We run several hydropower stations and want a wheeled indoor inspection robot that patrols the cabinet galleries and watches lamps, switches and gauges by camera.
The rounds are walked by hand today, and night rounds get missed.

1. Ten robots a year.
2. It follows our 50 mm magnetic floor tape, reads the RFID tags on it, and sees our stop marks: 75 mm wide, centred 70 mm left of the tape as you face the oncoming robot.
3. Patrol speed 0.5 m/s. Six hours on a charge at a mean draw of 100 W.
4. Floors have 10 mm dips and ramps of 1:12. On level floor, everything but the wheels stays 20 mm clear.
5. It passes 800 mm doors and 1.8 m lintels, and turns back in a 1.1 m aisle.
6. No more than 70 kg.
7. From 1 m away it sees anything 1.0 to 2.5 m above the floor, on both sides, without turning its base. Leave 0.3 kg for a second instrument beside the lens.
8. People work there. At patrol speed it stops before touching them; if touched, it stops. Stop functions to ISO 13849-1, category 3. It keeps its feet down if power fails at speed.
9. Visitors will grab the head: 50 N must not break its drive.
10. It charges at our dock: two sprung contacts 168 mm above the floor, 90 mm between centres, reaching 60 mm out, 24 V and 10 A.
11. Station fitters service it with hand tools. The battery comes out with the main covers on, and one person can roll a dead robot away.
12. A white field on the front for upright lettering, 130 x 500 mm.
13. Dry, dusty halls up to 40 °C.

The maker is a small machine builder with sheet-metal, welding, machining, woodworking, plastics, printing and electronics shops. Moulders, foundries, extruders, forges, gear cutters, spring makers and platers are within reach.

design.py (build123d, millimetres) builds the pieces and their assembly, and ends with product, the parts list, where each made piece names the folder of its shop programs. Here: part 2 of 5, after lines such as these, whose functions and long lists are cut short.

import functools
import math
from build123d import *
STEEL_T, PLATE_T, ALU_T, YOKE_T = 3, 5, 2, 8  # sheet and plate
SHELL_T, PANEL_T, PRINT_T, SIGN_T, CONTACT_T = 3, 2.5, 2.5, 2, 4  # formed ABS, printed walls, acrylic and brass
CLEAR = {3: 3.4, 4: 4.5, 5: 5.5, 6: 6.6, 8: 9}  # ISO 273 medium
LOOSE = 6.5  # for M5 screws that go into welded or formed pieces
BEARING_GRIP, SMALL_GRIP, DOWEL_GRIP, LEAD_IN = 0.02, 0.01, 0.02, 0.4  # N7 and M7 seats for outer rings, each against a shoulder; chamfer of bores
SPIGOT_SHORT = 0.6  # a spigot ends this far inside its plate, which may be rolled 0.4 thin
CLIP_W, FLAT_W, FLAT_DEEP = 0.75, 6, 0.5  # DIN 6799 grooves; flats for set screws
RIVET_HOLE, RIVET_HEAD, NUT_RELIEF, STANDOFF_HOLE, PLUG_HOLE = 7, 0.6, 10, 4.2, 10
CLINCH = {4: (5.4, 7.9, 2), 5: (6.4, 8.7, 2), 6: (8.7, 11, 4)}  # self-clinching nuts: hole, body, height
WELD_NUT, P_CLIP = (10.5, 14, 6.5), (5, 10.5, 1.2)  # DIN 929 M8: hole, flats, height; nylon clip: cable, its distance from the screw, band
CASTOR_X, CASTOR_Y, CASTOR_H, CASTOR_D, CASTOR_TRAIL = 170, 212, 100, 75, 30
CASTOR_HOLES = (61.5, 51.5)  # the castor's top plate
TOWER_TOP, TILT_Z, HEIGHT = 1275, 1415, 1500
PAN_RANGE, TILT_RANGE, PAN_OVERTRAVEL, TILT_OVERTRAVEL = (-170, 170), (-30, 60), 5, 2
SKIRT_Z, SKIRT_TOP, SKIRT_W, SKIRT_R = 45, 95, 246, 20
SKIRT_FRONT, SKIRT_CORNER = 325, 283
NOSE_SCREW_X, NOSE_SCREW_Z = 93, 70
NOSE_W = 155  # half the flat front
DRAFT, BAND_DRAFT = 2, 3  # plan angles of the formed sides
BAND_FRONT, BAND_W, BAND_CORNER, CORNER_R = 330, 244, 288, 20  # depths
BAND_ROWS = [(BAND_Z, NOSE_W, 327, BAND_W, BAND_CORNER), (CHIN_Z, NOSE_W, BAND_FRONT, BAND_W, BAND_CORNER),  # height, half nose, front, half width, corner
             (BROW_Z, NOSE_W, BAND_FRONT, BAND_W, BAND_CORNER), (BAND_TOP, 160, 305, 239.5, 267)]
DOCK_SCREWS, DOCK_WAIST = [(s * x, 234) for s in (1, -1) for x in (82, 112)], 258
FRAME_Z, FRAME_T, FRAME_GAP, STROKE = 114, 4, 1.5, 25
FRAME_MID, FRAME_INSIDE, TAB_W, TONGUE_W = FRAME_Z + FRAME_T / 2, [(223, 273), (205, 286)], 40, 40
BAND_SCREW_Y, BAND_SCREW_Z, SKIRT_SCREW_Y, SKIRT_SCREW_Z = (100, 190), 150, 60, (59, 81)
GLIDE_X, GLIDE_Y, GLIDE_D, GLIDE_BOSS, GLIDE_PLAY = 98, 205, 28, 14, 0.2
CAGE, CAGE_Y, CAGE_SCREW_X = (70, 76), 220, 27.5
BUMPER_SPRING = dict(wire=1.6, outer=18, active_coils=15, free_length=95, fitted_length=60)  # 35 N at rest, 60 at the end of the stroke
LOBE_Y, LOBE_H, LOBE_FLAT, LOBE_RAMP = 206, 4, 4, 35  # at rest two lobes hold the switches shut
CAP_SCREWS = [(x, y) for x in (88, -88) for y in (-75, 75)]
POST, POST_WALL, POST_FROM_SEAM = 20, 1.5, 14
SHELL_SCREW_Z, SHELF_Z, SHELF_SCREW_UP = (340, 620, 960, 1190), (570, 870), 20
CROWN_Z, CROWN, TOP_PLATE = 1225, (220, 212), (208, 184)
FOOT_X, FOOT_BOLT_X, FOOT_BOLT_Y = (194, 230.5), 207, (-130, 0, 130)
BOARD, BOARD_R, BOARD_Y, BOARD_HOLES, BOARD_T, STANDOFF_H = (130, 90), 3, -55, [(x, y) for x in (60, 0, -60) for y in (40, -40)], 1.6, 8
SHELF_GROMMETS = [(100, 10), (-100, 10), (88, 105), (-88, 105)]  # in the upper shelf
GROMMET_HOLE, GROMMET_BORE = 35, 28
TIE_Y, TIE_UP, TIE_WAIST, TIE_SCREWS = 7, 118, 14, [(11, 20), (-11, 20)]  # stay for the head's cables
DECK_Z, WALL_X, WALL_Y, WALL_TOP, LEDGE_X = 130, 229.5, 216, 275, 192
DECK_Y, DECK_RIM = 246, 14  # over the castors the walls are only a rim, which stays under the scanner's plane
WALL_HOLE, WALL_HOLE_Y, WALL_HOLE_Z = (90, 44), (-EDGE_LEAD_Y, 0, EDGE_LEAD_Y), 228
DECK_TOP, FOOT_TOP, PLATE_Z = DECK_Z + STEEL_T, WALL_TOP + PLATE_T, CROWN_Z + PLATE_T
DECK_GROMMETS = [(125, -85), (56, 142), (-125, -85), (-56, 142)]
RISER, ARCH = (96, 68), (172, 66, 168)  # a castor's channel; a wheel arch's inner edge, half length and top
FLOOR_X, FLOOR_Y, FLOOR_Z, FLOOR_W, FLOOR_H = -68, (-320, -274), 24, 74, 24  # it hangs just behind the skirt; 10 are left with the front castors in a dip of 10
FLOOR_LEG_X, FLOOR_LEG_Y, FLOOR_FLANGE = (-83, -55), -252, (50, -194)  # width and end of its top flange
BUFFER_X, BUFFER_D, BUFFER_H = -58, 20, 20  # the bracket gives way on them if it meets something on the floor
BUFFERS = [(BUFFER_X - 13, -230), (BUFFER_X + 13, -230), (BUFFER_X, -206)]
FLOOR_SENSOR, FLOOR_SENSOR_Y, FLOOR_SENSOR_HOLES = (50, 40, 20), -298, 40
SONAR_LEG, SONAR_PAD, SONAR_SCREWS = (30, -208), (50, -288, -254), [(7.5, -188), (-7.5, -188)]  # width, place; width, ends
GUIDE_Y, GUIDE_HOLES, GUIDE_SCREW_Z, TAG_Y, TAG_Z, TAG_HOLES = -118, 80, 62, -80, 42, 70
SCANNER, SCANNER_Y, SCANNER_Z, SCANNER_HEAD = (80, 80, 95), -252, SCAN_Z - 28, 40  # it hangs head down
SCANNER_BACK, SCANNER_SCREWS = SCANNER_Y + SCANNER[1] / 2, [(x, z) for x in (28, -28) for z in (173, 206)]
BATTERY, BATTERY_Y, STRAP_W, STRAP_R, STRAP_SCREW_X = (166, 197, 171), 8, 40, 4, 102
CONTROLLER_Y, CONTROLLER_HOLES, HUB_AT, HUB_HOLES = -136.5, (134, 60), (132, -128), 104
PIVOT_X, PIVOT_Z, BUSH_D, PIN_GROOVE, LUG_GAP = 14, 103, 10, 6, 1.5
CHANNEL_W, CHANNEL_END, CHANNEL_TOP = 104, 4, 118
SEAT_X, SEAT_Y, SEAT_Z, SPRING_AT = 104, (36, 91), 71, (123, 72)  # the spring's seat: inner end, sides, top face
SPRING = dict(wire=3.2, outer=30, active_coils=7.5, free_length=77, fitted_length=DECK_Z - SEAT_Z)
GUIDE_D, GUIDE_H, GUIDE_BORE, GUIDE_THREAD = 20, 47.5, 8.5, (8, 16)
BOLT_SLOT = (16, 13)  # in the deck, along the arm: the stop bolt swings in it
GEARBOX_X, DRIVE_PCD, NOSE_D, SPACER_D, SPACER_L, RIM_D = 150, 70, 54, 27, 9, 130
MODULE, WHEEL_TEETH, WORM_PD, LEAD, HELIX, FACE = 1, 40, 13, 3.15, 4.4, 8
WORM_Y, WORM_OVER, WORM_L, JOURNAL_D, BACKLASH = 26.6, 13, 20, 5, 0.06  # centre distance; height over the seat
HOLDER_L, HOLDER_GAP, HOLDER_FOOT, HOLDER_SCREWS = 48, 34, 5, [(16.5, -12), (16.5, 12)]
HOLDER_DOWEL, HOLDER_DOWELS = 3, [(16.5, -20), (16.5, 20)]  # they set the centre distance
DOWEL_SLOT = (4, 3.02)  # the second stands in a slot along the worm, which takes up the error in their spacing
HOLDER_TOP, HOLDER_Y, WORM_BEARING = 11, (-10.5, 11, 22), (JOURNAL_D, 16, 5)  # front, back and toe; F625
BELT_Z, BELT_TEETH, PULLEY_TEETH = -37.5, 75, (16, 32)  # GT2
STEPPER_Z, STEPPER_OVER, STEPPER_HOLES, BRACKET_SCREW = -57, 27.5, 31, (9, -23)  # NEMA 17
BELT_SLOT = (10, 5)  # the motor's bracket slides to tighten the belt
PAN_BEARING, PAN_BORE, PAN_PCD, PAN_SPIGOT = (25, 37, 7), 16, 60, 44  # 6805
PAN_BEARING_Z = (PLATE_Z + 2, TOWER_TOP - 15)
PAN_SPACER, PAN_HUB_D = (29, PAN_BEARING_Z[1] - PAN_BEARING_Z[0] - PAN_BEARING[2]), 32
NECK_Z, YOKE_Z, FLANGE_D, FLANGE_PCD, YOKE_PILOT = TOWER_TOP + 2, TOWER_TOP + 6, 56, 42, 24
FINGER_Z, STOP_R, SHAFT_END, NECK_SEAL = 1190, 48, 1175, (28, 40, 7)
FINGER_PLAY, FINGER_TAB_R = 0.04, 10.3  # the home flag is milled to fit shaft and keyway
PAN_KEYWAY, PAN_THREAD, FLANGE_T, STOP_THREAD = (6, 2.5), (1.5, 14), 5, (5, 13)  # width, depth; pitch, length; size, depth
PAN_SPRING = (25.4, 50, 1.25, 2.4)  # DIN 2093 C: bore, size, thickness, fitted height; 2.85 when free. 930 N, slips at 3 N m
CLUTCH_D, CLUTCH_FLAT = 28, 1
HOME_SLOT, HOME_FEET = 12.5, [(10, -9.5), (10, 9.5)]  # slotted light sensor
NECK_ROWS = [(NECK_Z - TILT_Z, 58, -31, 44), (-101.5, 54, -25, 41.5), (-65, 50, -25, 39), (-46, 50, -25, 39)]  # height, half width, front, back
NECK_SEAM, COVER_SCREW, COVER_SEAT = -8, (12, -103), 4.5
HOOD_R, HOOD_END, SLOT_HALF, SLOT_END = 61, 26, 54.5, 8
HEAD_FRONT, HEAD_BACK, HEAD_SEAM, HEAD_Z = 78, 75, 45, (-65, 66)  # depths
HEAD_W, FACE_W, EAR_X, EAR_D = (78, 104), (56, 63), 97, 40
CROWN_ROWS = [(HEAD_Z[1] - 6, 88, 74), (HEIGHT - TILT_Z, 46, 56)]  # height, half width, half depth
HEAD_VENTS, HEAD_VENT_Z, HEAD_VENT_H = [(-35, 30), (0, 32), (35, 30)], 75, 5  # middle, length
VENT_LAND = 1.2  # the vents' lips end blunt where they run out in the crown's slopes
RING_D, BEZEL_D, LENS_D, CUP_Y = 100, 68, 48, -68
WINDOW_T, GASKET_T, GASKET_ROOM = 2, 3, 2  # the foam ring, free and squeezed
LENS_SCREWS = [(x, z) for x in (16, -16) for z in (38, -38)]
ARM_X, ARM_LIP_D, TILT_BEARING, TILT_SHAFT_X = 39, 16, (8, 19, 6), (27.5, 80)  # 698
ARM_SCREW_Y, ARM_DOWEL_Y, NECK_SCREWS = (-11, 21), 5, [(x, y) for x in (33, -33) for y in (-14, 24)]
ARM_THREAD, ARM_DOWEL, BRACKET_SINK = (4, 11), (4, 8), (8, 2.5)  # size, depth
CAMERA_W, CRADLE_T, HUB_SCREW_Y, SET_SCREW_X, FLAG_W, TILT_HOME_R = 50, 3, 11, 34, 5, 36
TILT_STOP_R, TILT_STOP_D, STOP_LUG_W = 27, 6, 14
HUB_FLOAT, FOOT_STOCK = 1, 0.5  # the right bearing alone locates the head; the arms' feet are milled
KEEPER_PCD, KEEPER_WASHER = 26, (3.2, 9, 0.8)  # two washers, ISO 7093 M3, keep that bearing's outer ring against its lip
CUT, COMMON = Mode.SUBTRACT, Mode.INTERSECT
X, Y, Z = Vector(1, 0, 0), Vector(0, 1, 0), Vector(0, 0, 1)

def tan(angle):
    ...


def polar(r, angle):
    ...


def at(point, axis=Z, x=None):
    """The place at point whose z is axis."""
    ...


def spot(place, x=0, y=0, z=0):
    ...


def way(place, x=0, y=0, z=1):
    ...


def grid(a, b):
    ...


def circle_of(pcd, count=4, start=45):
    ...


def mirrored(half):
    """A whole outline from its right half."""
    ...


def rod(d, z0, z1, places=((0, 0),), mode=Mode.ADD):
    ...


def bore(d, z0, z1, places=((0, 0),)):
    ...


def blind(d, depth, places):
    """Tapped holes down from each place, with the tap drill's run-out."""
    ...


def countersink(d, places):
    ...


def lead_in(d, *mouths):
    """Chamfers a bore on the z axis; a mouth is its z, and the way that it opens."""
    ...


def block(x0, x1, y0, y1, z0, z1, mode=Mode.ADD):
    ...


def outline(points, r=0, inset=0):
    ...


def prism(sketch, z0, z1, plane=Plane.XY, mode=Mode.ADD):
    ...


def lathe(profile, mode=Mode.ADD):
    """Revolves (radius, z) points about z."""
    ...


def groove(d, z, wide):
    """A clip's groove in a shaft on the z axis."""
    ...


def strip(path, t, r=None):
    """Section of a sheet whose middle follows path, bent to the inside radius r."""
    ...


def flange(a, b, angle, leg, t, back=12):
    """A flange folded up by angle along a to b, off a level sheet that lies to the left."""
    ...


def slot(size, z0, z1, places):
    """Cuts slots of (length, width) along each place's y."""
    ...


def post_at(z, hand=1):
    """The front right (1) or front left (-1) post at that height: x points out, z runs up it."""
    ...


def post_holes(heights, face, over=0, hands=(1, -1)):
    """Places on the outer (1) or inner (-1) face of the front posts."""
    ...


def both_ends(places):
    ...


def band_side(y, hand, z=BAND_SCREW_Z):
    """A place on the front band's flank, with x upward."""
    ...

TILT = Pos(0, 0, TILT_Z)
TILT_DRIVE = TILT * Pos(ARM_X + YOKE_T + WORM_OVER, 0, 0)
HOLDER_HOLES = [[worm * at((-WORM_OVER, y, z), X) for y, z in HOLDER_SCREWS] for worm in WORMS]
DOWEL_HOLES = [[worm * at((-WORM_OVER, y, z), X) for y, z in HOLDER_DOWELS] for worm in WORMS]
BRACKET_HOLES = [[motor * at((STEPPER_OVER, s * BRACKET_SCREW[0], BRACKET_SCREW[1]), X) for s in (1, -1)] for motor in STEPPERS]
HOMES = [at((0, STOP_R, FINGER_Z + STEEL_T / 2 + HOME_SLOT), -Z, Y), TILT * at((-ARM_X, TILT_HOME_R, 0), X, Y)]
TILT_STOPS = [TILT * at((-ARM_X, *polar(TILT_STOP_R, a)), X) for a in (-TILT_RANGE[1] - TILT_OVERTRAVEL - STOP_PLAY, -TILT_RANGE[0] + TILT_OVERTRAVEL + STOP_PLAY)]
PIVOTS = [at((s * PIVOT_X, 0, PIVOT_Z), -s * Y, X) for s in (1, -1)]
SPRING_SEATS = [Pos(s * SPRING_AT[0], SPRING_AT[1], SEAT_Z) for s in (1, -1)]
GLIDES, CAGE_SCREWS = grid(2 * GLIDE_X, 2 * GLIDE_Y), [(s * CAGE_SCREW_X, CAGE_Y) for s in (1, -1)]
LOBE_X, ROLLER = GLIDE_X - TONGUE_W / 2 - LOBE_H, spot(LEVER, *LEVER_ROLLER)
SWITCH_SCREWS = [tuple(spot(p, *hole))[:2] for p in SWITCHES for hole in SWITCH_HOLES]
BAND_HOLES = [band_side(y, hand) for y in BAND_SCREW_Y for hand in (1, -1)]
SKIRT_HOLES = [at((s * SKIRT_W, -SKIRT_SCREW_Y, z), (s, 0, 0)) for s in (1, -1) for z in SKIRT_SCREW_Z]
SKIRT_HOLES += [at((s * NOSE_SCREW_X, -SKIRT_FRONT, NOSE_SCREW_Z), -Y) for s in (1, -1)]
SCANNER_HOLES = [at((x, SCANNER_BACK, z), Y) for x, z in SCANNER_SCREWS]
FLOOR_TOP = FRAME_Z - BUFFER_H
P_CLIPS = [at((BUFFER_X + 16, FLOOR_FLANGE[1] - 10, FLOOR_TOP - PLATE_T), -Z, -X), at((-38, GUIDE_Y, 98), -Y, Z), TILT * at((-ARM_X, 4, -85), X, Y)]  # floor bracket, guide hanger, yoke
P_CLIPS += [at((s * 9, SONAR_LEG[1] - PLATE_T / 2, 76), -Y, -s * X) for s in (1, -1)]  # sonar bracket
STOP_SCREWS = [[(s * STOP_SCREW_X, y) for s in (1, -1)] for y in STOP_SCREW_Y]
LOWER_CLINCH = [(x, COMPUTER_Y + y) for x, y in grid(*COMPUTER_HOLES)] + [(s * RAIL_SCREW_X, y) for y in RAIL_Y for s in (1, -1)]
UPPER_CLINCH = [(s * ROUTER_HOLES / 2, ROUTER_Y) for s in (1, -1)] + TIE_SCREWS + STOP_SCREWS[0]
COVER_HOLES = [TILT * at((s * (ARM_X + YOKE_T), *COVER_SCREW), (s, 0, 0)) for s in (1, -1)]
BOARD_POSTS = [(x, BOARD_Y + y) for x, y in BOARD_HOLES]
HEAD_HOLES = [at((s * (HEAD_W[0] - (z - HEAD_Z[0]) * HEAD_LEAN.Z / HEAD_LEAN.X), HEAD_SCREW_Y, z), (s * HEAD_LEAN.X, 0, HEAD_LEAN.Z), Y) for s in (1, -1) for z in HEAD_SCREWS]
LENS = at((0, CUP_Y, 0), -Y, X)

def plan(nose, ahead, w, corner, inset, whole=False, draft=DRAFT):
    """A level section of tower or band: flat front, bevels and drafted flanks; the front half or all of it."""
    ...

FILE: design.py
# ======== Bumper frame
def make_bumper_frame():
    """A ring with tabs down to the skirts, flanges up to the bands, four slotted tongues for the glides and one for the spring."""
    top, inner, w, t = FRAME_Z + FRAME_T, FRAME_INSIDE[1][1], TONGUE_W / 2, FRAME_T
    nose, flank = SKIRT_FRONT - ALU_T - t / 2, SKIRT_W - ALU_T - t / 2
    crest, foot, pad = LOBE_FLAT / 2, LOBE_FLAT / 2 + LOBE_H / tan(LOBE_RAMP), BUFFER_X + FLOOR_FLANGE[0] / 2
    with BuildPart() as frame:
        prism(plan(NOSE_W, (BAND_ROWS[0][2] + BAND_FRONT) / 2, BAND_W, BAND_CORNER, SHELL_T + FRAME_GAP, True, BAND_DRAFT), FRAME_Z, top)
        prism(outline(mirrored([(x, -y) for x, y in FRAME_INSIDE[::-1]] + FRAME_INSIDE), 6), FRAME_Z, top, mode=CUT)
        for sx, sy in grid(2, 2):
            block(sx * (flank - 2 * t), sx * 300, sy * (SKIRT_SCREW_Y - TAB_W / 2 - t), sy * (BAND_SCREW_Y[1] + 12 + t), FRAME_Z, top, CUT)  # reliefs
            block(sx * (NOSE_SCREW_X - TAB_W / 2 - t), sx * (NOSE_SCREW_X + TAB_W / 2 + t), sy * (nose - 2 * t), sy * BAND_FRONT, FRAME_Z, top, CUT)
            prism(outline([(sx * (GLIDE_X + u), sy * y) for u, y in ((-w, inner + 10), (-w, GLIDE_Y - STROKE - 19), (w, GLIDE_Y - STROKE - 19), (w, inner + 10))], 6), FRAME_Z, top)
        for sx, sy in grid(2, 2):
            flange(*[(sx * (NOSE_SCREW_X + u * TAB_W / 2), sy * nose, FRAME_MID) for u in (1, -1)][::int(sx * sy)], -90, FRAME_MID - NOSE_SCREW_Z + 12, t)
            flange(*[(sx * flank, sy * (SKIRT_SCREW_Y + u * TAB_W / 2), FRAME_MID) for u in (-1, 1)][::int(sx * sy)], -90, FRAME_MID - SKIRT_SCREW_Z[0] + 10, t)
            ends = [spot(band_side(y, 1), z=-SHELL_T - t / 2) for y in (BAND_SCREW_Y[0] - 12, BAND_SCREW_Y[1] + 12)]
            flange(*[(sx * p.X, -sy * p.Y, FRAME_MID) for p in ends][::int(sx * sy)], 90, BAND_SCREW_Z - FRAME_MID + 12, t, 18)
        for s in (1, -1):
            prism(outline([(s * x, LOBE_Y + y) for x, y in ((LOBE_X + LOBE_H, -foot), (LOBE_X, -crest), (LOBE_X, crest), (LOBE_X + LOBE_H, foot))]), FRAME_Z, top)
        prism(outline(mirrored([(w, inner + 10), (w, CAGE_Y - CAGE[1] / 2 - 4)]), 6), FRAME_Z, top)
        prism(outline([(-GLIDE_X, -inner - 10), (pad, -inner - 10), (pad, FLOOR_FLANGE[1]), (-GLIDE_X, FLOOR_FLANGE[1])], 6), FRAME_Z, top)  # for the floor bracket
        room, half = BUMPER_SPRING["outer"] / 2 + 0.3, BUMPER_SPRING["fitted_length"] / 2
        block(-room, room, CAGE_Y - half, CAGE_Y + half, FRAME_Z, top, CUT)
        slot((2 * STROKE + GLIDE_BOSS, GLIDE_BOSS + 2 * GLIDE_PLAY), FRAME_Z, top, [Pos(*p) for p in GLIDES])
        bore(CLEAR[6], FRAME_Z, top, BUFFERS)
        bore(CLINCH[5][0], -ALU_T - t - 1, 0, both_ends(SKIRT_HOLES))
        bore(CLINCH[6][0], -SHELL_T - t - 1, 0, both_ends(BAND_HOLES))
    return frame.part


GLIDE_H = DECK_Z - FRAME_MID
GLIDE = [(GLIDE_BOSS / 2, 0), *[(d / 2, FRAME_T / 2 + GLIDE_PLAY) for d in (GLIDE_BOSS, GLIDE_D)], (GLIDE_D / 2, GLIDE_H)]


def make_glide():
    """Two meet in each slot of the frame."""
    with BuildPart() as glide:
        lathe([(CLEAR[6] / 2, 0), *GLIDE, (CLEAR[6] / 2, GLIDE_H)])
    return glide.part


def make_spring_cage():
    """Two close round the spring; their end walls hold one end of it while the frame pushes the other."""
    half = BUMPER_SPRING["fitted_length"] / 2
    with BuildPart() as cage:
        with BuildSketch():
            RectangleRounded(*CAGE, 6)
        extrude(amount=GLIDE_H)
        block(-TONGUE_W / 2 - 1, TONGUE_W / 2 + 1, -CAGE[1], CAGE[1], 0, FRAME_T / 2 + 0.6, CUT)
        bore(BUMPER_SPRING["outer"] + 0.8, -half, half, [at((0, 0, 0), Y)])
        bore(CLEAR[6], 0, GLIDE_H, [(x, 0) for x, _ in CAGE_SCREWS])
    return cage.part


def coil(spring):
    with BuildPart() as tube:
        rod(spring["outer"], 0, spring["fitted_length"])
        bore(spring["outer"] - 2 * spring["wire"], 0, spring["fitted_length"])
    return tube.part


def make_bumper_spring():
    return coil(BUMPER_SPRING)


# ======== Neck and head
ARM_SCREWS = [at((s * (ARM_X + YOKE_T / 2), y, 0), -Z) for s in (1, -1) for y in ARM_SCREW_Y]
ARM_DOWELS = [(s * (ARM_X + YOKE_T / 2), ARM_DOWEL_Y) for s in (1, -1)]


def neck_body(wall):
    with BuildPart() as body:
        loft([Pos(0, 0, z) * outline(mirrored([(w, y0), (w, y1)]), 7 - wall, wall) for z, w, y0, y1 in NECK_ROWS], ruled=True)
    return body.part


def make_neck_cover():
    """The back of the neck: it comes off for the tilt motor and its belt."""
    top, half, _, back = NECK_ROWS[-1]
    screws = [TILT.inverse() * p for p in COVER_HOLES]
    with BuildPart() as cover:
        rod(13, 0, 15, screws)
        add(neck_body(0), mode=COMMON)
        add(neck_body(0) - neck_body(PRINT_T))
        block(-80, 80, NECK_SEAM + 0.3, 80, YOKE_Z - TILT_Z + 0.3, 0, COMMON)
        with BuildSketch(Plane.YZ):  # hood that closes the slot in the head
            Circle(HOOD_R)
            Circle(HOOD_R - PRINT_T, mode=CUT)
            add(outline([(back - PRINT_T, top - 4), (80, top - 4), polar(90, HOOD_END), polar(41, HOOD_END)]), mode=COMMON)
        extrude(amount=half - 7, both=True)
        bore(CLEAR[4], 0, 15, screws)
        bore(8.5, COVER_SEAT, 15, screws)
    return cover.part


def make_neck():
    low = NECK_ROWS[0][0]
    screws = [at((x, y, low), -Z) for x, y in NECK_SCREWS]
    with BuildPart() as neck:
        add(neck_body(0))
        add(split(neck_body(PRINT_T), Plane.XY.offset(YOKE_Z - TILT_Z), mode=Mode.PRIVATE), mode=CUT)
        block(-80, 80, NECK_SEAM, 80, YOKE_Z - TILT_Z, 0, CUT)  # for the cover
        bore(FLANGE_D + 1, low, low + 5)
        bore(9, low, low + 4, [tuple(spot(p))[:2] for p in ARM_SCREWS])  # room for the heads of the arms' screws
        bore(CLEAR[4], -5, 0, screws)
        countersink(4, screws)
    return neck.part


@functools.cache
def head_body(wall):
    with BuildPart() as body:
        rows = [(z + inward * wall, w + inward * wall * tan(11), face) for z, w, face, inward in zip(HEAD_Z, HEAD_W, FACE_W, (1, -1))]
        loft([Pos(0, 0, z) * outline(mirrored([(face, -HEAD_FRONT), (w, -HEAD_SEAM - 3), (w, HEAD_SEAM + 3), (face + 4, HEAD_BACK)]), 8 - wall, wall) for z, w, face in rows], ruled=True)
        loft([Pos(0, 0, z - wall) * outline(mirrored([(w - 32, -deep), (w, 24 - deep), (w, deep - 28), (w - 32, deep - 4)]), 6 - wall, 0.7 * wall)
              for z, w, deep in CROWN_ROWS], ruled=True)
        if not wall:
            for s in (1, -1):  # cheek bosses on the tilt axis
                with Locations(at((s * (EAR_X - 6.5), 0, 0), (s, 0, 0))):
                    Cone(EAR_D / 2 + 13, EAR_D / 2, 13)
    return body.part


@functools.cache
def head_shell():
    with BuildPart() as shell:
        add(head_body(0))
        add(head_body(PRINT_T), mode=CUT)
        block(-SLOT_HALF, SLOT_HALF, 4 - HEAD_FRONT, 0, HEAD_Z[0] - 1, HEAD_Z[0] + 5, CUT)  # way for the neck
        block(-SLOT_HALF, SLOT_HALF, 0, HEAD_BACK + 1, HEAD_Z[0] - 1, SLOT_END, CUT)
    return shell.part


def head_vents(z):
    with BuildSketch(Plane.XZ.offset(HEAD_SEAM + 5)) as vents:
        for x, length in HEAD_VENTS:
            with Locations((x, z)):
                SlotOverall(length, HEAD_VENT_H)
    return vents.sketch


def vent_lips(side):
    """What is taken off the vents' upper lips outside (1), or their lower lips inside (-1)."""
    level = Plane.XY.offset(HEAD_VENT_Z + side * (HEAD_VENT_H / 2 + VENT_LAND))
    with BuildPart() as lips:
        extrude(head_vents(HEAD_VENT_Z + side * VENT_LAND), 30)
        crown = section(head_body(0 if side > 0 else PRINT_T), level, mode=Mode.PRIVATE)
        extrude(crown, 2 * HEAD_VENT_H, both=True, mode=CUT if side > 0 else COMMON)
    return lips.part


def make_head_front():
    with BuildPart() as cover:
        add(head_shell())
        split(bisect_by=Plane.XZ.offset(HEAD_SEAM + 0.3))
        rod(RING_D + 2 * PRINT_T, -PRINT_T, HEAD_FRONT + CUP_Y - 1, [LENS])  # cup for the lens ring
        bore(RING_D + 0.5, 0, 20, [LENS])
        bore(34, -5, 0, [LENS])
        bore(CLEAR[3], -5, 0, [LENS * Pos(*p) for p in LENS_SCREWS])
        with Locations(*[p * Pos(-5, 0, -PRINT_T - 3.3) for p in HEAD_HOLES]):  # lugs for the rear cover
            Box(22, 12, 6)
        with Locations(*[p * Pos(-13.6, 0, -PRINT_T - 1.5) for p in HEAD_HOLES]):
            Box(4.8, 12, 4)
        rod(8, -PRINT_T - 1, -PRINT_T, HEAD_HOLES)
        bore(4, -PRINT_T - 7, 0, HEAD_HOLES)  # for M3 inserts
        extrude(head_vents(HEAD_VENT_Z), 30, mode=CUT)
        for side in (1, -1):
            add(vent_lips(side), mode=CUT)
    return cover.part


def make_head_rear():
    with BuildPart() as cover:
        add(head_shell())
        split(bisect_by=Plane.XZ.offset(HEAD_SEAM), keep=Keep.BOTTOM)
        bore(CLEAR[3], -5, 1, HEAD_HOLES)
    return cover.part


def make_lens_ring():
    r, inner = RING_D / 2, BEZEL_D / 2 + 0.25
    with BuildPart() as ring:
        lathe([(inner + 3, 0), (r, 0), (r, 11), (r - 1, 12), (r - 5, 12), (inner, 7), (inner, 2), (inner + 3, 2)])
        bore(4, 0, 6, LENS_SCREWS)  # for M3 inserts
    return ring.part


def make_lens_bezel():
    r, hole, deep = BEZEL_D / 2, LENS_D / 2, GASKET_ROOM + WINDOW_T
    with BuildPart() as bezel:
        with BuildSketch(Plane.XZ):
            with BuildLine():
                Polyline((hole, 16), (hole, deep), (hole + 2.25, deep), (hole + 2.25, 0), (r + 3, 0), (r + 3, 2), (r, 2), (r, 7))
                RadiusArc((r, 7), (hole + 1.5, 16), -14)
                Line((hole + 1.5, 16), (hole, 16))
            make_face()
        revolve(axis=Axis.Z)
    return bezel.part


def make_cradle_side():
    w, ahead = CAMERA_W / 2 + CRADLE_T / 2, CUP_Y + PRINT_T + CRADLE_T / 2
    with BuildPart() as cradle:
        prism(strip([(w, TILT_HOME_R + 3), (w, ahead), (3, ahead)], CRADLE_T), -17, 17)
        with BuildSketch(Plane.YZ):
            add(outline([(CUP_Y, -17), (0, -17), (0, 17), (CUP_Y, 17)]))
            Circle(17)
            Rectangle(2 * TILT_STOP_R + 2, STOP_LUG_W)  # lug for the stops
            Rectangle(2 * TILT_HOME_R + 6, FLAG_W)  # home flag
        extrude(amount=30, both=True, mode=COMMON)
        prism(outline([(3, -44), (21, -44), (21, 44), (3, 44)], 4), -PRINT_T - CRADLE_T, -PRINT_T, Plane(LENS))
        bore(32, -6, 0, [LENS])
        bore(CLEAR[3], -6, 0, [LENS * Pos(*p) for p in LENS_SCREWS])
        bore(CLEAR[3], -30, 30, [at((0, s * HUB_SCREW_Y, 0), X) for s in (1, -1)])
        bore(10.2, -30, 30, [at((0, 0, 0), X)])  # takes the hub's pilot
    return cradle.part


TILT_SHAFT_D = TILT_BEARING[0] - 0.02
TILT_HUB_L = ARM_X - CAMERA_W / 2 - CRADLE_T - 0.05


def hub_profile(length):
    return [(5, -1.5), (5, 0), (15, 0), (15, 3), (8, 3), (8, length - 1), (5.5, length - 1), (5.5, length)]


def cradle_hub(length):
    with BuildPart() as hub:
        lathe([(4, -1.5), *hub_profile(length), (4, length)])
        lead_in(TILT_BEARING[0], (length, 1))
        bore(CLEAR[3], 0, 3, [(s * HUB_SCREW_Y, 0) for s in (1, -1)])
        bore(4, 0, 9, [at((0, 0, SET_SCREW_X - CAMERA_W / 2 - CRADLE_T), Y)])
    return hub.part


def make_tilt_hub():
    return cradle_hub(TILT_HUB_L)


def make_floating_hub():
    """The left one: its gap takes up the tolerances of camera, cradle and yoke."""
    return cradle_hub(TILT_HUB_L - HUB_FLOAT)


TILT_WHEEL_X, COLLAR_X = [spot(TILT_DRIVE).X + s * FACE / 2 for s in (-1, 1)], ARM_X + TILT_BEARING[2]
TILT_STUB = [(TILT_SHAFT_D / 2 - 0.5, TILT_SHAFT_X[0]), (TILT_SHAFT_D / 2, TILT_SHAFT_X[0] + 0.5), (TILT_SHAFT_D / 2, COLLAR_X), (5.5, COLLAR_X)]
TILT_PIN = TILT_STUB + [(5.5, COLLAR_X + 7.5), (5, COLLAR_X + 8)]
TILT_SHAFT = TILT_STUB + [(5.5, TILT_WHEEL_X[0] - 4), (CLUTCH_D / 2, TILT_WHEEL_X[0] - 4), (CLUTCH_D / 2, TILT_WHEEL_X[0]), (TILT_SHAFT_D / 2, TILT_WHEEL_X[0]),
                          (TILT_SHAFT_D / 2, TILT_SHAFT_X[1] - 0.8), (TILT_SHAFT_D / 2 - 0.8, TILT_SHAFT_X[1])]


def tilt_stub(profile):
    lathe([(0, profile[0][1]), *profile, (0, profile[-1][1])])
    block(-4, 4, TILT_BEARING[0] / 2 - FLAT_DEEP, 5, SET_SCREW_X - FLAT_W / 2, SET_SCREW_X + FLAT_W / 2, CUT)


def make_tilt_pin():
    with BuildPart() as pin:
        tilt_stub(TILT_PIN)
    return pin.part


def make_tilt_shaft():
    """Carries the clutch: its flange, the wheel's seat, and an M8 end with a flat for the washer."""
    with BuildPart() as shaft:
        tilt_stub(TILT_SHAFT)
        block(-4, 4, TILT_BEARING[0] / 2 - CLUTCH_FLAT, 5, TILT_WHEEL_X[1] - 1, TILT_SHAFT_X[1], CUT)
    return shaft.part


def make_clutch_washer():
    with BuildPart() as washer:
        rod(CLUTCH_D, 0, STEEL_T)
        bore(TILT_BEARING[0] + 0.3, 0, STEEL_T)
        block(-5, 5, TILT_BEARING[0] / 2 - CLUTCH_FLAT + 0.15, 5, 0, STEEL_T)
    return washer.part


def bracket_slots():
    """On the outer face of the right arm."""
    return [Pos(*tuple(spot(arm_place(1).inverse() * p))[:2], YOKE_T) * Rot(0, 0, 90) for p in BRACKET_HOLES[1]]


KEEPERS = [at((0, s * KEEPER_PCD / 2, 0), -Z) for s in (1, -1)]  # on the right arm's inner face; the hub slides in between them


def yoke_arm(hand, stock=0):
    """Lies with its inner face on z = 0; x runs toward the robot's back on the right arm, and toward its front on the left."""
    low, here = YOKE_Z + YOKE_T - TILT_Z, arm_place(hand).inverse()
    edge = [(-20, low - stock), (30, low - stock), (30, -48), (8, -48), (8, -27), (46, -27), (52, -14), (52, 14), (46, 30), (-8, 30), (-20, 10)]
    with BuildPart() as arm:
        with BuildSketch() as shape:
            add(outline([(hand * y, z) for y, z in edge]))
            fillet(shape.vertices().filter_by(lambda v: v.Y > low + 1), 5)
        extrude(amount=YOKE_T)
        bore(TILT_BEARING[1] - SMALL_GRIP, 0, TILT_BEARING[2])
        lead_in(TILT_BEARING[1], (0, -1))
        bore(ARM_LIP_D, 0, YOKE_T)
        blind(*ARM_THREAD, [at((hand * y, low, YOKE_T / 2), -Y) for y in ARM_SCREW_Y])
        bore(ARM_DOWEL[0], -ARM_DOWEL[1], 1, [at((hand * ARM_DOWEL_Y, low, YOKE_T / 2), -Y)])
        bore(4, -YOKE_T, 0, [here * COVER_HOLES[hand < 0]])
        if hand > 0:
            bore(3, -YOKE_T, 0, KEEPERS)
            bore(4, -YOKE_T, 0, [here * p for p in HOLDER_HOLES[1]])
            bore(HOLDER_DOWEL - DOWEL_GRIP, -YOKE_T, 0, [here * p for p in DOWEL_HOLES[1]])
            slot(BELT_SLOT, -YOKE_T, 0, bracket_slots())
            slot((BELT_SLOT[0] - BELT_SLOT[1] + BRACKET_SINK[0], BRACKET_SINK[0]), -BRACKET_SINK[1], 0, bracket_slots())
        else:
            bore(TILT_STOP_D - DOWEL_GRIP, -YOKE_T, 0, [here * p for p in TILT_STOPS])
            bore(3, -YOKE_T, 0, [here * HOMES[1] * Pos(*p) for p in HOME_FEET])
            bore(4, -YOKE_T, 0, [here * P_CLIPS[2]])
    return arm.part


def arm_place(hand):
    return TILT * at((hand * ARM_X, 0, 0), (hand, 0, 0), (0, hand, 0))


def make_right_yoke_arm():
    return yoke_arm(1)


def make_left_yoke_arm():
    return yoke_arm(-1)


def make_yoke_base():
    with BuildPart() as base:
        prism(outline(mirrored([(ARM_X + YOKE_T, -22), (ARM_X + YOKE_T, 32)]), 5), 0, YOKE_T)
        bore(YOKE_PILOT, 0, YOKE_T)
        lead_in(YOKE_PILOT, (0, -1))
        bore(CLEAR[4], -YOKE_T, 0, ARM_SCREWS)
        bore(4, 0, YOKE_T, NECK_SCREWS + circle_of(FLANGE_PCD))
        bore(ARM_DOWEL[0] - DOWEL_GRIP, 0, YOKE_T, ARM_DOWELS)
    return base.part


# ======== Worm drives
def toothed(z):
    """Adds the worm wheel's helical involute teeth, with their middle at z."""
    pitch = MODULE * WHEEL_TEETH / 2 / math.cos(math.radians(HELIX))
    pressure = math.atan(tan(20) / math.cos(math.radians(HELIX)))
    base, root, tip = pitch * math.cos(pressure), pitch - 1.25 * MODULE, pitch + MODULE

    def half(r):
        roll = math.acos(min(base / r, 1))
        return math.degrees(math.pi / 2 / WHEEL_TEETH - BACKLASH / 2 / pitch + math.tan(pressure) - pressure - math.tan(roll) + roll)
    radii, twist, edges = (root, pitch - 0.2, tip), math.degrees(FACE * tan(HELIX) / pitch), []
    for k in range(WHEEL_TEETH):
        a, step = k * 360 / WHEEL_TEETH - twist / 2, 360 / WHEEL_TEETH
        up, down = [[polar(r, a + s * half(r)) for r in radii] for s in (-1, 1)]
        edges += [Edge.make_three_point_arc(*up), Edge.make_line(up[-1], down[-1]), Edge.make_three_point_arc(*down[::-1]), Edge.make_line(down[0], polar(root, a + step - half(root)))]
    add(Pos(0, 0, z - FACE / 2) * Solid.make_loft([Wire(edges), Location((0, 0, FACE), (0, 0, twist)) * Wire(edges)], ruled=True))


PAN_WHEEL_Z = (FINGER_Z + STEEL_T - PLATE_Z + WORM_OVER, PAN_BEARING_Z[0] - PLATE_Z + WORM_OVER)


def make_pan_wheel():
    with BuildPart() as wheel:
        toothed(0)
        rod(PAN_HUB_D, PAN_WHEEL_Z[0], 0)
        rod(PAN_SPACER[0], 0, PAN_WHEEL_Z[1])  # passes the worm's holder, and bears on the inner ring alone
        bore(PAN_BEARING[0], *PAN_WHEEL_Z)
        lead_in(PAN_BEARING[0], (PAN_WHEEL_Z[1], 1))
    return wheel.part


def make_tilt_wheel():
    with BuildPart() as wheel:
        toothed(0)
        bore(TILT_BEARING[0], -FACE, FACE)
        lead_in(TILT_BEARING[0], (-FACE / 2, -1))
    return wheel.part


WORM_SHOULDER, WORM_END = HOLDER_L / 2 - 4, (BELT_Z - 4.5, HOLDER_L / 2 + 4)
WORM_ROOT_W = 0.7  # width of the thread's floor
WORM_GROOVE, WORM_FLAT_Z, WORM_RELIEF = (4, HOLDER_L / 2 + 1), BELT_Z + 8, (9, WORM_SHOULDER - 3)


def worm_half(end, s):
    """From one end to the thread: chamfer, journal, shoulder and run-out."""
    j = JOURNAL_D / 2
    return [(j - 0.4, end), (j, end - s * 0.4), *[(r, s * z) for r, z in (
        (j, WORM_SHOULDER), (3.5, WORM_SHOULDER), (3.5, WORM_RELIEF[1]), (WORM_RELIEF[0] / 2, WORM_RELIEF[1]), (WORM_RELIEF[0] / 2, WORM_L / 2), (WORM_PD / 2 + MODULE, WORM_L / 2))]]


WORM = worm_half(WORM_END[0], -1) + worm_half(WORM_END[1], 1)[::-1]


def make_worm():
    r, root = WORM_PD / 2 + MODULE, WORM_PD / 2 - 1.25 * MODULE
    mouth = WORM_ROOT_W / 2 + (r + 0.3 - root) * tan(20)
    gap = Plane.XZ * outline([(root, -WORM_ROOT_W / 2), (r + 0.3, -mouth), (r + 0.3, mouth), (root, WORM_ROOT_W / 2)])
    turn = Solid.sweep(gap.face(), Edge.make_helix(LEAD, LEAD, root), is_frenet=True)
    with BuildPart() as worm:
        lathe([(0, WORM_END[0]), *WORM, (0, WORM_END[1])])
        for k in range(-4, 4):
            add(Pos(0, 0, k * LEAD) * turn, mode=CUT)
        for z in (WORM_GROOVE[1], -WORM_GROOVE[1] - CLIP_W):  # a clip takes the thrust each way
            groove(WORM_GROOVE[0], z, CLIP_W)
        block(-3, 3, JOURNAL_D / 2 - FLAT_DEEP, 3, WORM_FLAT_Z - FLAT_W / 2, WORM_FLAT_Z + FLAT_W / 2, CUT)  # flat for the pulley's set screw
    return worm.part


def make_worm_holder():
    with BuildPart() as holder:
        block(-WORM_OVER, HOLDER_TOP, *HOLDER_Y[:2], -HOLDER_L / 2, HOLDER_L / 2)
        block(-WORM_OVER, HOLDER_FOOT - WORM_OVER, *HOLDER_Y[1:], -HOLDER_L / 2, HOLDER_L / 2)
        block(HOLDER_FOOT - WORM_OVER, HOLDER_TOP, *HOLDER_Y[:2], -HOLDER_GAP / 2, HOLDER_GAP / 2, CUT)
        bore(WORM_BEARING[1] - SMALL_GRIP, -HOLDER_L, HOLDER_L)
        lead_in(WORM_BEARING[1], (HOLDER_L / 2, 1), (-HOLDER_L / 2, -1))
        bore(CLEAR[4], 0, HOLDER_FOOT, [at((-WORM_OVER, y, z), X) for y, z in HOLDER_SCREWS])
        bore(HOLDER_DOWEL, 0, HOLDER_FOOT, [at((-WORM_OVER, *HOLDER_DOWELS[0]), X)])
        slot(DOWEL_SLOT, 0, HOLDER_FOOT, [at((-WORM_OVER, *HOLDER_DOWELS[1]), X, Y)])
    return holder.part


def make_stepper_bracket():
    leg = STEPPER_OVER - STEEL_T / 2
    with BuildPart() as bracket:
        prism(strip([(-22, STEEL_T / 2), (leg, STEEL_T / 2), (leg, -33)], STEEL_T), -21.5, 21.5, Plane.XZ)
        bore(22.3, 0, STEEL_T)
        bore(CLEAR[3], 0, STEEL_T, grid(STEPPER_HOLES, STEPPER_HOLES))
        bore(CLINCH[4][0], -STEEL_T, 0, [at((STEPPER_OVER, s * BRACKET_SCREW[0], BRACKET_SCREW[1]), X) for s in (1, -1)])
    return bracket.part


# ======== Pan joint
PAN_HOUSING_H = TOWER_TOP - 1 - PLATE_Z
PAN_HOUSING = [(PAN_SPIGOT / 2 - 0.51, SPIGOT_SHORT), (PAN_SPIGOT / 2 - 0.01, SPIGOT_SHORT + 0.5), (PAN_SPIGOT / 2 - 0.01, PLATE_T),
               (36, PLATE_T), (36, PLATE_T + 6), (24, PLATE_T + 6), (24, PAN_HOUSING_H - 0.5), (23.5, PAN_HOUSING_H)]
PAN_SEAT_R = (PAN_BEARING[1] - BEARING_GRIP) / 2
PAN_LAND, SEAL_SEAT = (PAN_BEARING_Z[0] + PAN_BEARING[2] - PLATE_Z, PAN_BEARING_Z[1] - PLATE_Z), PAN_HOUSING_H - NECK_SEAL[2]
UPPER_SEATS = [(NECK_SEAL[1] / 2 + 0.5, PAN_HOUSING_H), (NECK_SEAL[1] / 2, PAN_HOUSING_H - 0.5), (NECK_SEAL[1] / 2, SEAL_SEAT),
               (PAN_SEAT_R + 0.5, SEAL_SEAT), (PAN_SEAT_R, SEAL_SEAT - 0.5), (PAN_SEAT_R, PAN_LAND[1]), (17.25, PAN_LAND[1])]
LOWER_SEAT = [(17.25, PAN_LAND[0]), (PAN_SEAT_R, PAN_LAND[0]), (PAN_SEAT_R, SPIGOT_SHORT + 0.5), (PAN_SEAT_R + 0.5, SPIGOT_SHORT)]


def make_pan_housing():
    with BuildPart() as housing:
        lathe(PAN_HOUSING + UPPER_SEATS + LOWER_SEAT)
        bore(CLEAR[4], 0, 20, circle_of(PAN_PCD))
    return housing.part


PAN_SHAFT = [(r, z - SHAFT_END) for r, z in [
    (11.49, SHAFT_END), (12.49, SHAFT_END + 1), (12.49, PAN_BEARING_Z[1] + PAN_BEARING[2]), (13.6, PAN_BEARING_Z[1] + PAN_BEARING[2]), (14, PAN_BEARING_Z[1] + PAN_BEARING[2] + 1), (14, YOKE_Z - FLANGE_T),
    (FLANGE_D / 2, YOKE_Z - FLANGE_T), (FLANGE_D / 2, YOKE_Z), (YOKE_PILOT / 2 - 0.02, YOKE_Z), (YOKE_PILOT / 2 - 0.02, YOKE_Z + 3.5), (YOKE_PILOT / 2 - 0.52, YOKE_Z + 4)]]
PAN_KEYWAY_L = FINGER_Z + STEEL_T - SHAFT_END
FLANGE_SCREWS = [at((x, y, YOKE_Z - FLANGE_T - SHAFT_END), -Z) for x, y in circle_of(FLANGE_PCD)]


def make_pan_shaft():
    """Its lower end is threaded M25 x 1.5 for the clutch's nut."""
    top, r = PAN_SHAFT[-1][1], PAN_BORE / 2
    with BuildPart() as shaft:
        lathe(PAN_SHAFT + [(r, top), (r, 0)])
        lead_in(PAN_BORE, (0, -1), (top, 1))
        slot((2 * PAN_KEYWAY_L + PAN_KEYWAY[0], PAN_KEYWAY[0]), -PAN_KEYWAY[1], 1, [at((PAN_BEARING[0] / 2, 0, 0), X, Y)])
        bore(CLEAR[4], -FLANGE_T, 0, FLANGE_SCREWS)
        countersink(4, FLANGE_SCREWS)
    return shaft.part


def make_pan_spacer():
    with BuildPart() as spacer:
        rod(PAN_SPACER[0], 0, PAN_SPACER[1])
        bore(PAN_BEARING[0] + 0.2, 0, PAN_SPACER[1])
        lead_in(PAN_BEARING[0] + 0.2, (0, -1), (PAN_SPACER[1], 1))
    return spacer.part

def pan_finger(stock):
    """Stop finger, home flag, and the keyed washer of the pan clutch."""
    tip = STOP_R * math.sin(math.radians(180 - PAN_RANGE[1] - PAN_OVERTRAVEL)) - 2.5
    r, w = (PAN_BEARING[0] + FINGER_PLAY) / 2 - stock, (PAN_KEYWAY[0] - FINGER_PLAY) / 2 + stock
    with BuildPart() as finger:
        with BuildSketch():
            Circle(PAN_SPRING[1] / 2 + 1)
            add(outline(mirrored([(9, 20), (tip, STOP_R - 2), (tip, STOP_R + 3)])))
            Circle(r, mode=CUT)
            with Locations(*[(PAN_BEARING[0] / 2, s * (w + 1.5)) for s in (1, -1)]):  # reliefs for the cutter
                SlotOverall(6, 4, mode=CUT)
            add(outline([(x, s * w) for x, s in ((FINGER_TAB_R, -1), (17, -1), (17, 1), (FINGER_TAB_R, 1))]))  # tab in the shaft's keyway
        extrude(amount=STEEL_T)
    return finger.part


def make_pan_finger():
    return pan_finger(0)


STOP_POST_L = PLATE_Z - FINGER_Z + 2
STOP_POST = [(2, 0), (2.5, 0.5), (2.5, 7), (5, 9.5), (5, STOP_POST_L - 0.5), (4.5, STOP_POST_L)]


def make_stop_post():
    with BuildPart() as post:
        lathe([(0, 0), *STOP_POST, (0, STOP_POST_L)])
        blind(*STOP_THREAD, [Pos(0, 0, STOP_POST_L)])
    return post.part


def make_sensor_post():
    high = PLATE_Z - spot(HOMES[0]).Z
    with BuildPart() as post:
        prism(outline([(3, -14), (17, -14), (17, 14), (3, 14)], 3), -high, 0)
        bore(CLEAR[3], -high, 0, HOME_FEET)
    return post.part


def make_top_plate():
    def level(places):
        return [tuple(spot(p))[:2] for p in places]
    with BuildPart() as plate:
        with BuildSketch():
            RectangleRounded(*TOP_PLATE, 12)
        extrude(amount=PLATE_T)
        bore(PAN_SPIGOT, 0, PLATE_T)
        lead_in(PAN_SPIGOT, (PLATE_T, 1))
        bore(4, 0, PLATE_T, circle_of(PAN_PCD) + level(HOLDER_HOLES[0]))
        bore(HOLDER_DOWEL - DOWEL_GRIP, 0, PLATE_T, level(DOWEL_HOLES[0]))
        bore(3, 0, PLATE_T, level([HOMES[0] * Pos(*p) for p in HOME_FEET]))
        bore(CLEAR[5], 0, PLATE_T, CAP_SCREWS + [(0, -STOP_R)])
        slot(BELT_SLOT, 0, PLATE_T, [Pos(*p) for p in level(BRACKET_HOLES[0])])
    return plate.part


# ======== Tower frame
def post(hand):
    """Stands along its own z, from the foot bar to the crown."""
    here = post_at(FOOT_TOP, hand).inverse()
    with BuildPart() as tube:
        with BuildSketch(Plane.XY.offset(-10)):
            RectangleRounded(POST, POST, 2 * POST_WALL)
            RectangleRounded(POST - 2 * POST_WALL, POST - 2 * POST_WALL, POST_WALL, mode=CUT)
        extrude(amount=1000)
        split(bisect_by=Plane(here * Pos(0, 0, FOOT_TOP)))
        split(bisect_by=Plane(here * Pos(0, 0, CROWN_Z)), keep=Keep.BOTTOM)
        bore(RIVET_HOLE, -4, 1, [here * p for p in post_holes(SHELL_SCREW_Z, 1, hands=[hand]) + post_holes([z + SHELF_SCREW_UP for z in SHELF_Z], -1, hands=[hand])])
    return tube.part


def make_right_post():
    return post(1)


def make_left_post():
    return post(-1)


def make_foot_bar():
    with BuildPart() as bar:
        prism(outline([(x, s * WALL_Y) for x, s in ((FOOT_X[0], -1), (FOOT_X[1], -1), (FOOT_X[1], 1), (FOOT_X[0], 1))], 3), 0, PLATE_T)
        bore(CLEAR[8], 0, PLATE_T, [(FOOT_BOLT_X, y) for y in FOOT_BOLT_Y])
    return bar.part


def make_crown():
    with BuildPart() as crown:
        with BuildSketch():
            RectangleRounded(*CROWN, 3)
            add(outline(mirrored([(60, -86), (94, -50), (94, 50), (60, 86)]), 8), mode=CUT)
        extrude(amount=PLATE_T)
        bore(5, 0, PLATE_T, CAP_SCREWS)
        bore(4, 0, PLATE_T, STOP_SCREWS[1])
    return crown.part


def shelf(k):
    """Lies with its underside on z = 0: a tab up to each post, and a stiffening flange down at front and back."""
    here, middle = Pos(0, 0, -SHELF_Z[k]), ALU_T / 2
    seats = [here * p for p in both_ends(post_holes([SHELF_Z[k] + SHELF_SCREW_UP], -1, RIVET_HEAD + middle))]
    w, deep = abs(spot(seats[0]).X) - 5, abs(spot(seats[0]).Y) + 20
    with BuildPart() as tray:
        prism(outline(mirrored([(w, -deep), (w, deep)]), 2), 0, ALU_T)
        for seat in seats:
            edge = way(seat).cross(Z).normalized()
            rise = edge.cross(way(seat))
            foot = spot(seat) - rise * ((spot(seat).Z - middle) / rise.Z)
            flange(foot - edge * 14, foot + edge * 14, 180 - rise.get_angle(Z.cross(edge)), SHELF_SCREW_UP + 12, ALU_T)
        for s in (1, -1):
            flange((s * (20 - w), -s * (deep + 5), middle), (s * (w - 20), -s * (deep + 5), middle), -90, 18, ALU_T)
        bore(LOOSE, -3, 3, seats)
        bore(CLINCH[4][0], 0, ALU_T, (LOWER_CLINCH, UPPER_CLINCH)[k])
        if k:
            bore(GROMMET_HOLE, 0, ALU_T, SHELF_GROMMETS)
            bore(STANDOFF_HOLE, 0, ALU_T, BOARD_POSTS)
    return tray.part


def make_lower_shelf():
    return shelf(0)


def make_upper_shelf():
    return shelf(1)


def make_cable_stay():
    """The head's cables are tied to its waist, and lie in a loose coil above it."""
    w = TIE_WAIST / 2
    with BuildPart() as stay:
        prism(strip([(TIE_Y + 22, ALU_T / 2), (TIE_Y + ALU_T / 2, ALU_T / 2), (TIE_Y + ALU_T / 2, TIE_UP + 8)], ALU_T), -20, 20, Plane.YZ)
        edge = [(20, -1), (20, 20), (w + 3, TIE_UP - 3), (w, TIE_UP - 3), (w, TIE_UP + 3), (w + 3, TIE_UP + 3), (w + 3, TIE_UP + 8)]
        prism(outline(mirrored(edge)), -40, 0, Plane.XZ, COMMON)
        bore(CLEAR[4], 0, ALU_T, TIE_SCREWS)
    return stay.part


def make_control_board():
    with BuildPart() as board:
        with BuildSketch():
            RectangleRounded(*BOARD, BOARD_R)
        extrude(amount=BOARD_T)
        bore(3.2, 0, BOARD_T, BOARD_HOLES)
    return board.part


# ======== Chassis
CONTROLLER_SCREWS = [(x, CONTROLLER_Y + y) for x, y in grid(*CONTROLLER_HOLES)]
HUB_SCREWS = [(s * HUB_AT[0] + t * HUB_HOLES / 2, HUB_AT[1]) for s in (1, -1) for t in (1, -1)]
DECK_SCREWS = CONTROLLER_SCREWS + HUB_SCREWS + DOCK_SCREWS
STRAP_SCREWS = [(s * STRAP_SCREW_X, 0) for s in (1, -1)]


def make_chassis():
    wall, low, top, w = WALL_X - STEEL_T / 2, DECK_Z + STEEL_T / 2, WALL_TOP - STEEL_T / 2, SCANNER[0] / 2
    with BuildPart() as tub:
        prism(strip(mirrored([(LEDGE_X, top), (wall, top), (wall, low)]), STEEL_T), -DECK_Y, DECK_Y, Plane.XZ)
        for s in (1, -1):
            block(-WALL_X, WALL_X, s * WALL_Y, s * DECK_Y, DECK_Z + DECK_RIM, WALL_TOP, CUT)
            block(s * ARCH[0], s * (WALL_X + 1), -ARCH[1], ARCH[1], DECK_Z, ARCH[2], CUT)
        with BuildSketch(Plane.YZ):  # lightening holes; the safety edges' leads pass through them
            with Locations(*[(y, WALL_HOLE_Z) for y in WALL_HOLE_Y]):
                SlotOverall(*WALL_HOLE)
        extrude(amount=WALL_X, both=True, mode=CUT)
        block(-w - 4, w + 4, -DECK_Y, SCANNER_BACK + 3 * STEEL_T, DECK_Z, DECK_TOP, CUT)  # a tongue is folded up for the scanner
        flange(*[(s * w, SCANNER_BACK + STEEL_T / 2, low) for s in (-1, 1)], 90, SCANNER_Z + SCANNER[2] - low, STEEL_T)
        bore(CLEAR[5], 0, STEEL_T, SCANNER_HOLES)
        slot((6, CLEAR[3]), DECK_Z, DECK_TOP, [Pos(*p) * Rot(0, 0, 90) for p in SWITCH_SCREWS[1::2]])  # a bumper switch is set by turning it about its other screw
        slot(BOLT_SLOT, DECK_Z - SEAT_Z, DECK_TOP - SEAT_Z, [p * Rot(0, 0, 90) for p in SPRING_SEATS])
        bore(CLEAR[8], WALL_TOP - STEEL_T, WALL_TOP, [(s * FOOT_BOLT_X, y) for s in (1, -1) for y in FOOT_BOLT_Y])
        for d, places in ((GROMMET_HOLE, DECK_GROMMETS), (CLEAR[3], SWITCH_SCREWS[::2]), (CLEAR[6], GLIDES + CAGE_SCREWS),
                          (CLEAR[5], SONAR_SCREWS), (CLINCH[6][0], STRAP_SCREWS), (CLINCH[4][0], DECK_SCREWS)):
            bore(d, DECK_Z, DECK_TOP, places)
    return tub.part


def make_castor_riser():
    w = (RISER[0] - STEEL_T) / 2
    with BuildPart() as riser:
        prism(strip(mirrored([(w, DECK_Z - CASTOR_H), (w, STEEL_T / 2)]), STEEL_T), -RISER[1] / 2, RISER[1] / 2, Plane.XZ)
        bore(WELD_NUT[0], 0, STEEL_T, grid(*CASTOR_HOLES))
    return riser.part


def make_swing_arm():
    """A channel over the gear motor; the drive's bracket closes its outer end."""
    w, near = (CHANNEL_W - STEEL_T) / 2, CHANNEL_END - 1
    with BuildPart() as arm:
        prism(strip(mirrored([(w, SEAT_Z), (w, CHANNEL_TOP - STEEL_T / 2)]), STEEL_T), CHANNEL_END, GEARBOX_X, Plane.YZ)
        prism(outline([(near, SEAT_Z), (SEAT_X, SEAT_Z), (SEAT_X - 12, PIVOT_Z - 12), (near, PIVOT_Z - 12)]), -CHANNEL_W, CHANNEL_W, Plane.XZ, CUT)  # way for the motor's leads
        bore(BUSH_D, -CHANNEL_W, CHANNEL_W, PIVOTS[:1])
    return arm.part


def make_spring_seat():
    with BuildPart() as seat:
        prism(outline([(SEAT_X, SEAT_Y[0]), (GEARBOX_X, SEAT_Y[0]), (GEARBOX_X, SEAT_Y[1]), (SEAT_X, SEAT_Y[1])], 3), 0, PLATE_T)
        bore(CLEAR[8], 0, PLATE_T, [SPRING_AT])
    return seat.part


def make_pivot_lug():
    with BuildPart() as lug:
        with BuildSketch() as shape:
            add(outline(mirrored([(PIVOT_X + 10, -12), (PIVOT_X + 20, DECK_Z - PIVOT_Z)])))
            fillet(shape.vertices().group_by(Axis.Y)[0], 8)
        extrude(amount=PLATE_T)
        bore(8.2, 0, PLATE_T, [(s * PIVOT_X, 0) for s in (1, -1)])
    return lug.part


PIN_GRIP = CHANNEL_W + 2 * (LUG_GAP + PLATE_T) + 0.8
PIVOT_PIN = [(6, -3), (6, 0), (3.97, 0), (3.97, PIN_GRIP + 3), (3.47, PIN_GRIP + 3.5)]


def make_pivot_pin():
    with BuildPart() as pin:
        lathe([(0, -3), *PIVOT_PIN, (0, PIVOT_PIN[-1][1])])
        groove(PIN_GROOVE, PIN_GRIP, CLIP_W)
    return pin.part


SPRING_GUIDE = [(GUIDE_D / 2 + 1.5, 0), (GUIDE_D / 2 + 1.5, 6), (GUIDE_D / 2, 10), (GUIDE_D / 2, GUIDE_H)]


def make_spring_guide():
    """It is the nut of the stop bolt too, and carries the bump stop."""
    with BuildPart() as guide:
        lathe([(0, 0), *SPRING_GUIDE, (0, GUIDE_H)])
        bore(GUIDE_THREAD[0], 0, GUIDE_H)
        bore(GUIDE_BORE, GUIDE_THREAD[1], GUIDE_H)
    return guide.part


def make_wheel_spring():
    return coil(SPRING)


def make_guide_hanger():
    with BuildPart() as bracket:
        prism(strip([(GUIDE_Y + PLATE_T / 2, DECK_Z), (GUIDE_Y + PLATE_T / 2, TAG_Z + PLATE_T / 2), (TAG_Y + 22, TAG_Z + PLATE_T / 2)], PLATE_T), -50, 50, Plane.YZ)
        bore(4, 0, PLATE_T, [at((s * GUIDE_HOLES / 2, GUIDE_Y, GUIDE_SCREW_Z), Y) for s in (1, -1)])
        bore(4, -PLATE_T, 0, P_CLIPS[1:2])
        bore(4, TAG_Z, TAG_Z + PLATE_T, [(s * TAG_HOLES / 2, TAG_Y) for s in (1, -1)])
        slot((2 * PIVOT_X + 16, 16), 0, PLATE_T, [at((0, GUIDE_Y, PIVOT_Z), Y, Z)])  # way for the pivot pins
    return bracket.part


FLOOR_SENSOR_SCREWS = [(FLOOR_X + s * FLOOR_SENSOR_HOLES / 2, FLOOR_SENSOR_Y) for s in (1, -1)]


def make_floor_bracket():
    low, top, w = FLOOR_Z + PLATE_T / 2, FLOOR_TOP - PLATE_T / 2, (FLOOR_W - PLATE_T) / 2
    with BuildPart() as bracket:
        prism(strip([(FLOOR_X + s * w, z) for s, z in ((1, FLOOR_Z + FLOOR_H), (1, low), (-1, low), (-1, FLOOR_Z + FLOOR_H))], PLATE_T), -FLOOR_Y[1], -FLOOR_Y[0], Plane.XZ)
        fillet(bracket.edges().filter_by(Axis.X).group_by(Axis.Z)[-1], 8)
        prism(strip([(FLOOR_Y[1] - 5, low), (FLOOR_LEG_Y, low), (FLOOR_LEG_Y, top), (FLOOR_LEG_Y + 20, top)], PLATE_T), *FLOOR_LEG_X, Plane.YZ)  # leg
        block(BUFFER_X - FLOOR_FLANGE[0] / 2, BUFFER_X + FLOOR_FLANGE[0] / 2, FLOOR_LEG_Y + 11, FLOOR_FLANGE[1], FLOOR_TOP - PLATE_T, FLOOR_TOP)
        bore(20, FLOOR_Z, FLOOR_Z + PLATE_T, [(FLOOR_X, FLOOR_SENSOR_Y)])  # the sensor looks down through it
        bore(4, FLOOR_Z, FLOOR_Z + PLATE_T, FLOOR_SENSOR_SCREWS)
        bore(CLEAR[6], FLOOR_TOP - PLATE_T, FLOOR_TOP, BUFFERS)
        bore(4, -PLATE_T, 0, P_CLIPS[:1])
    return bracket.part
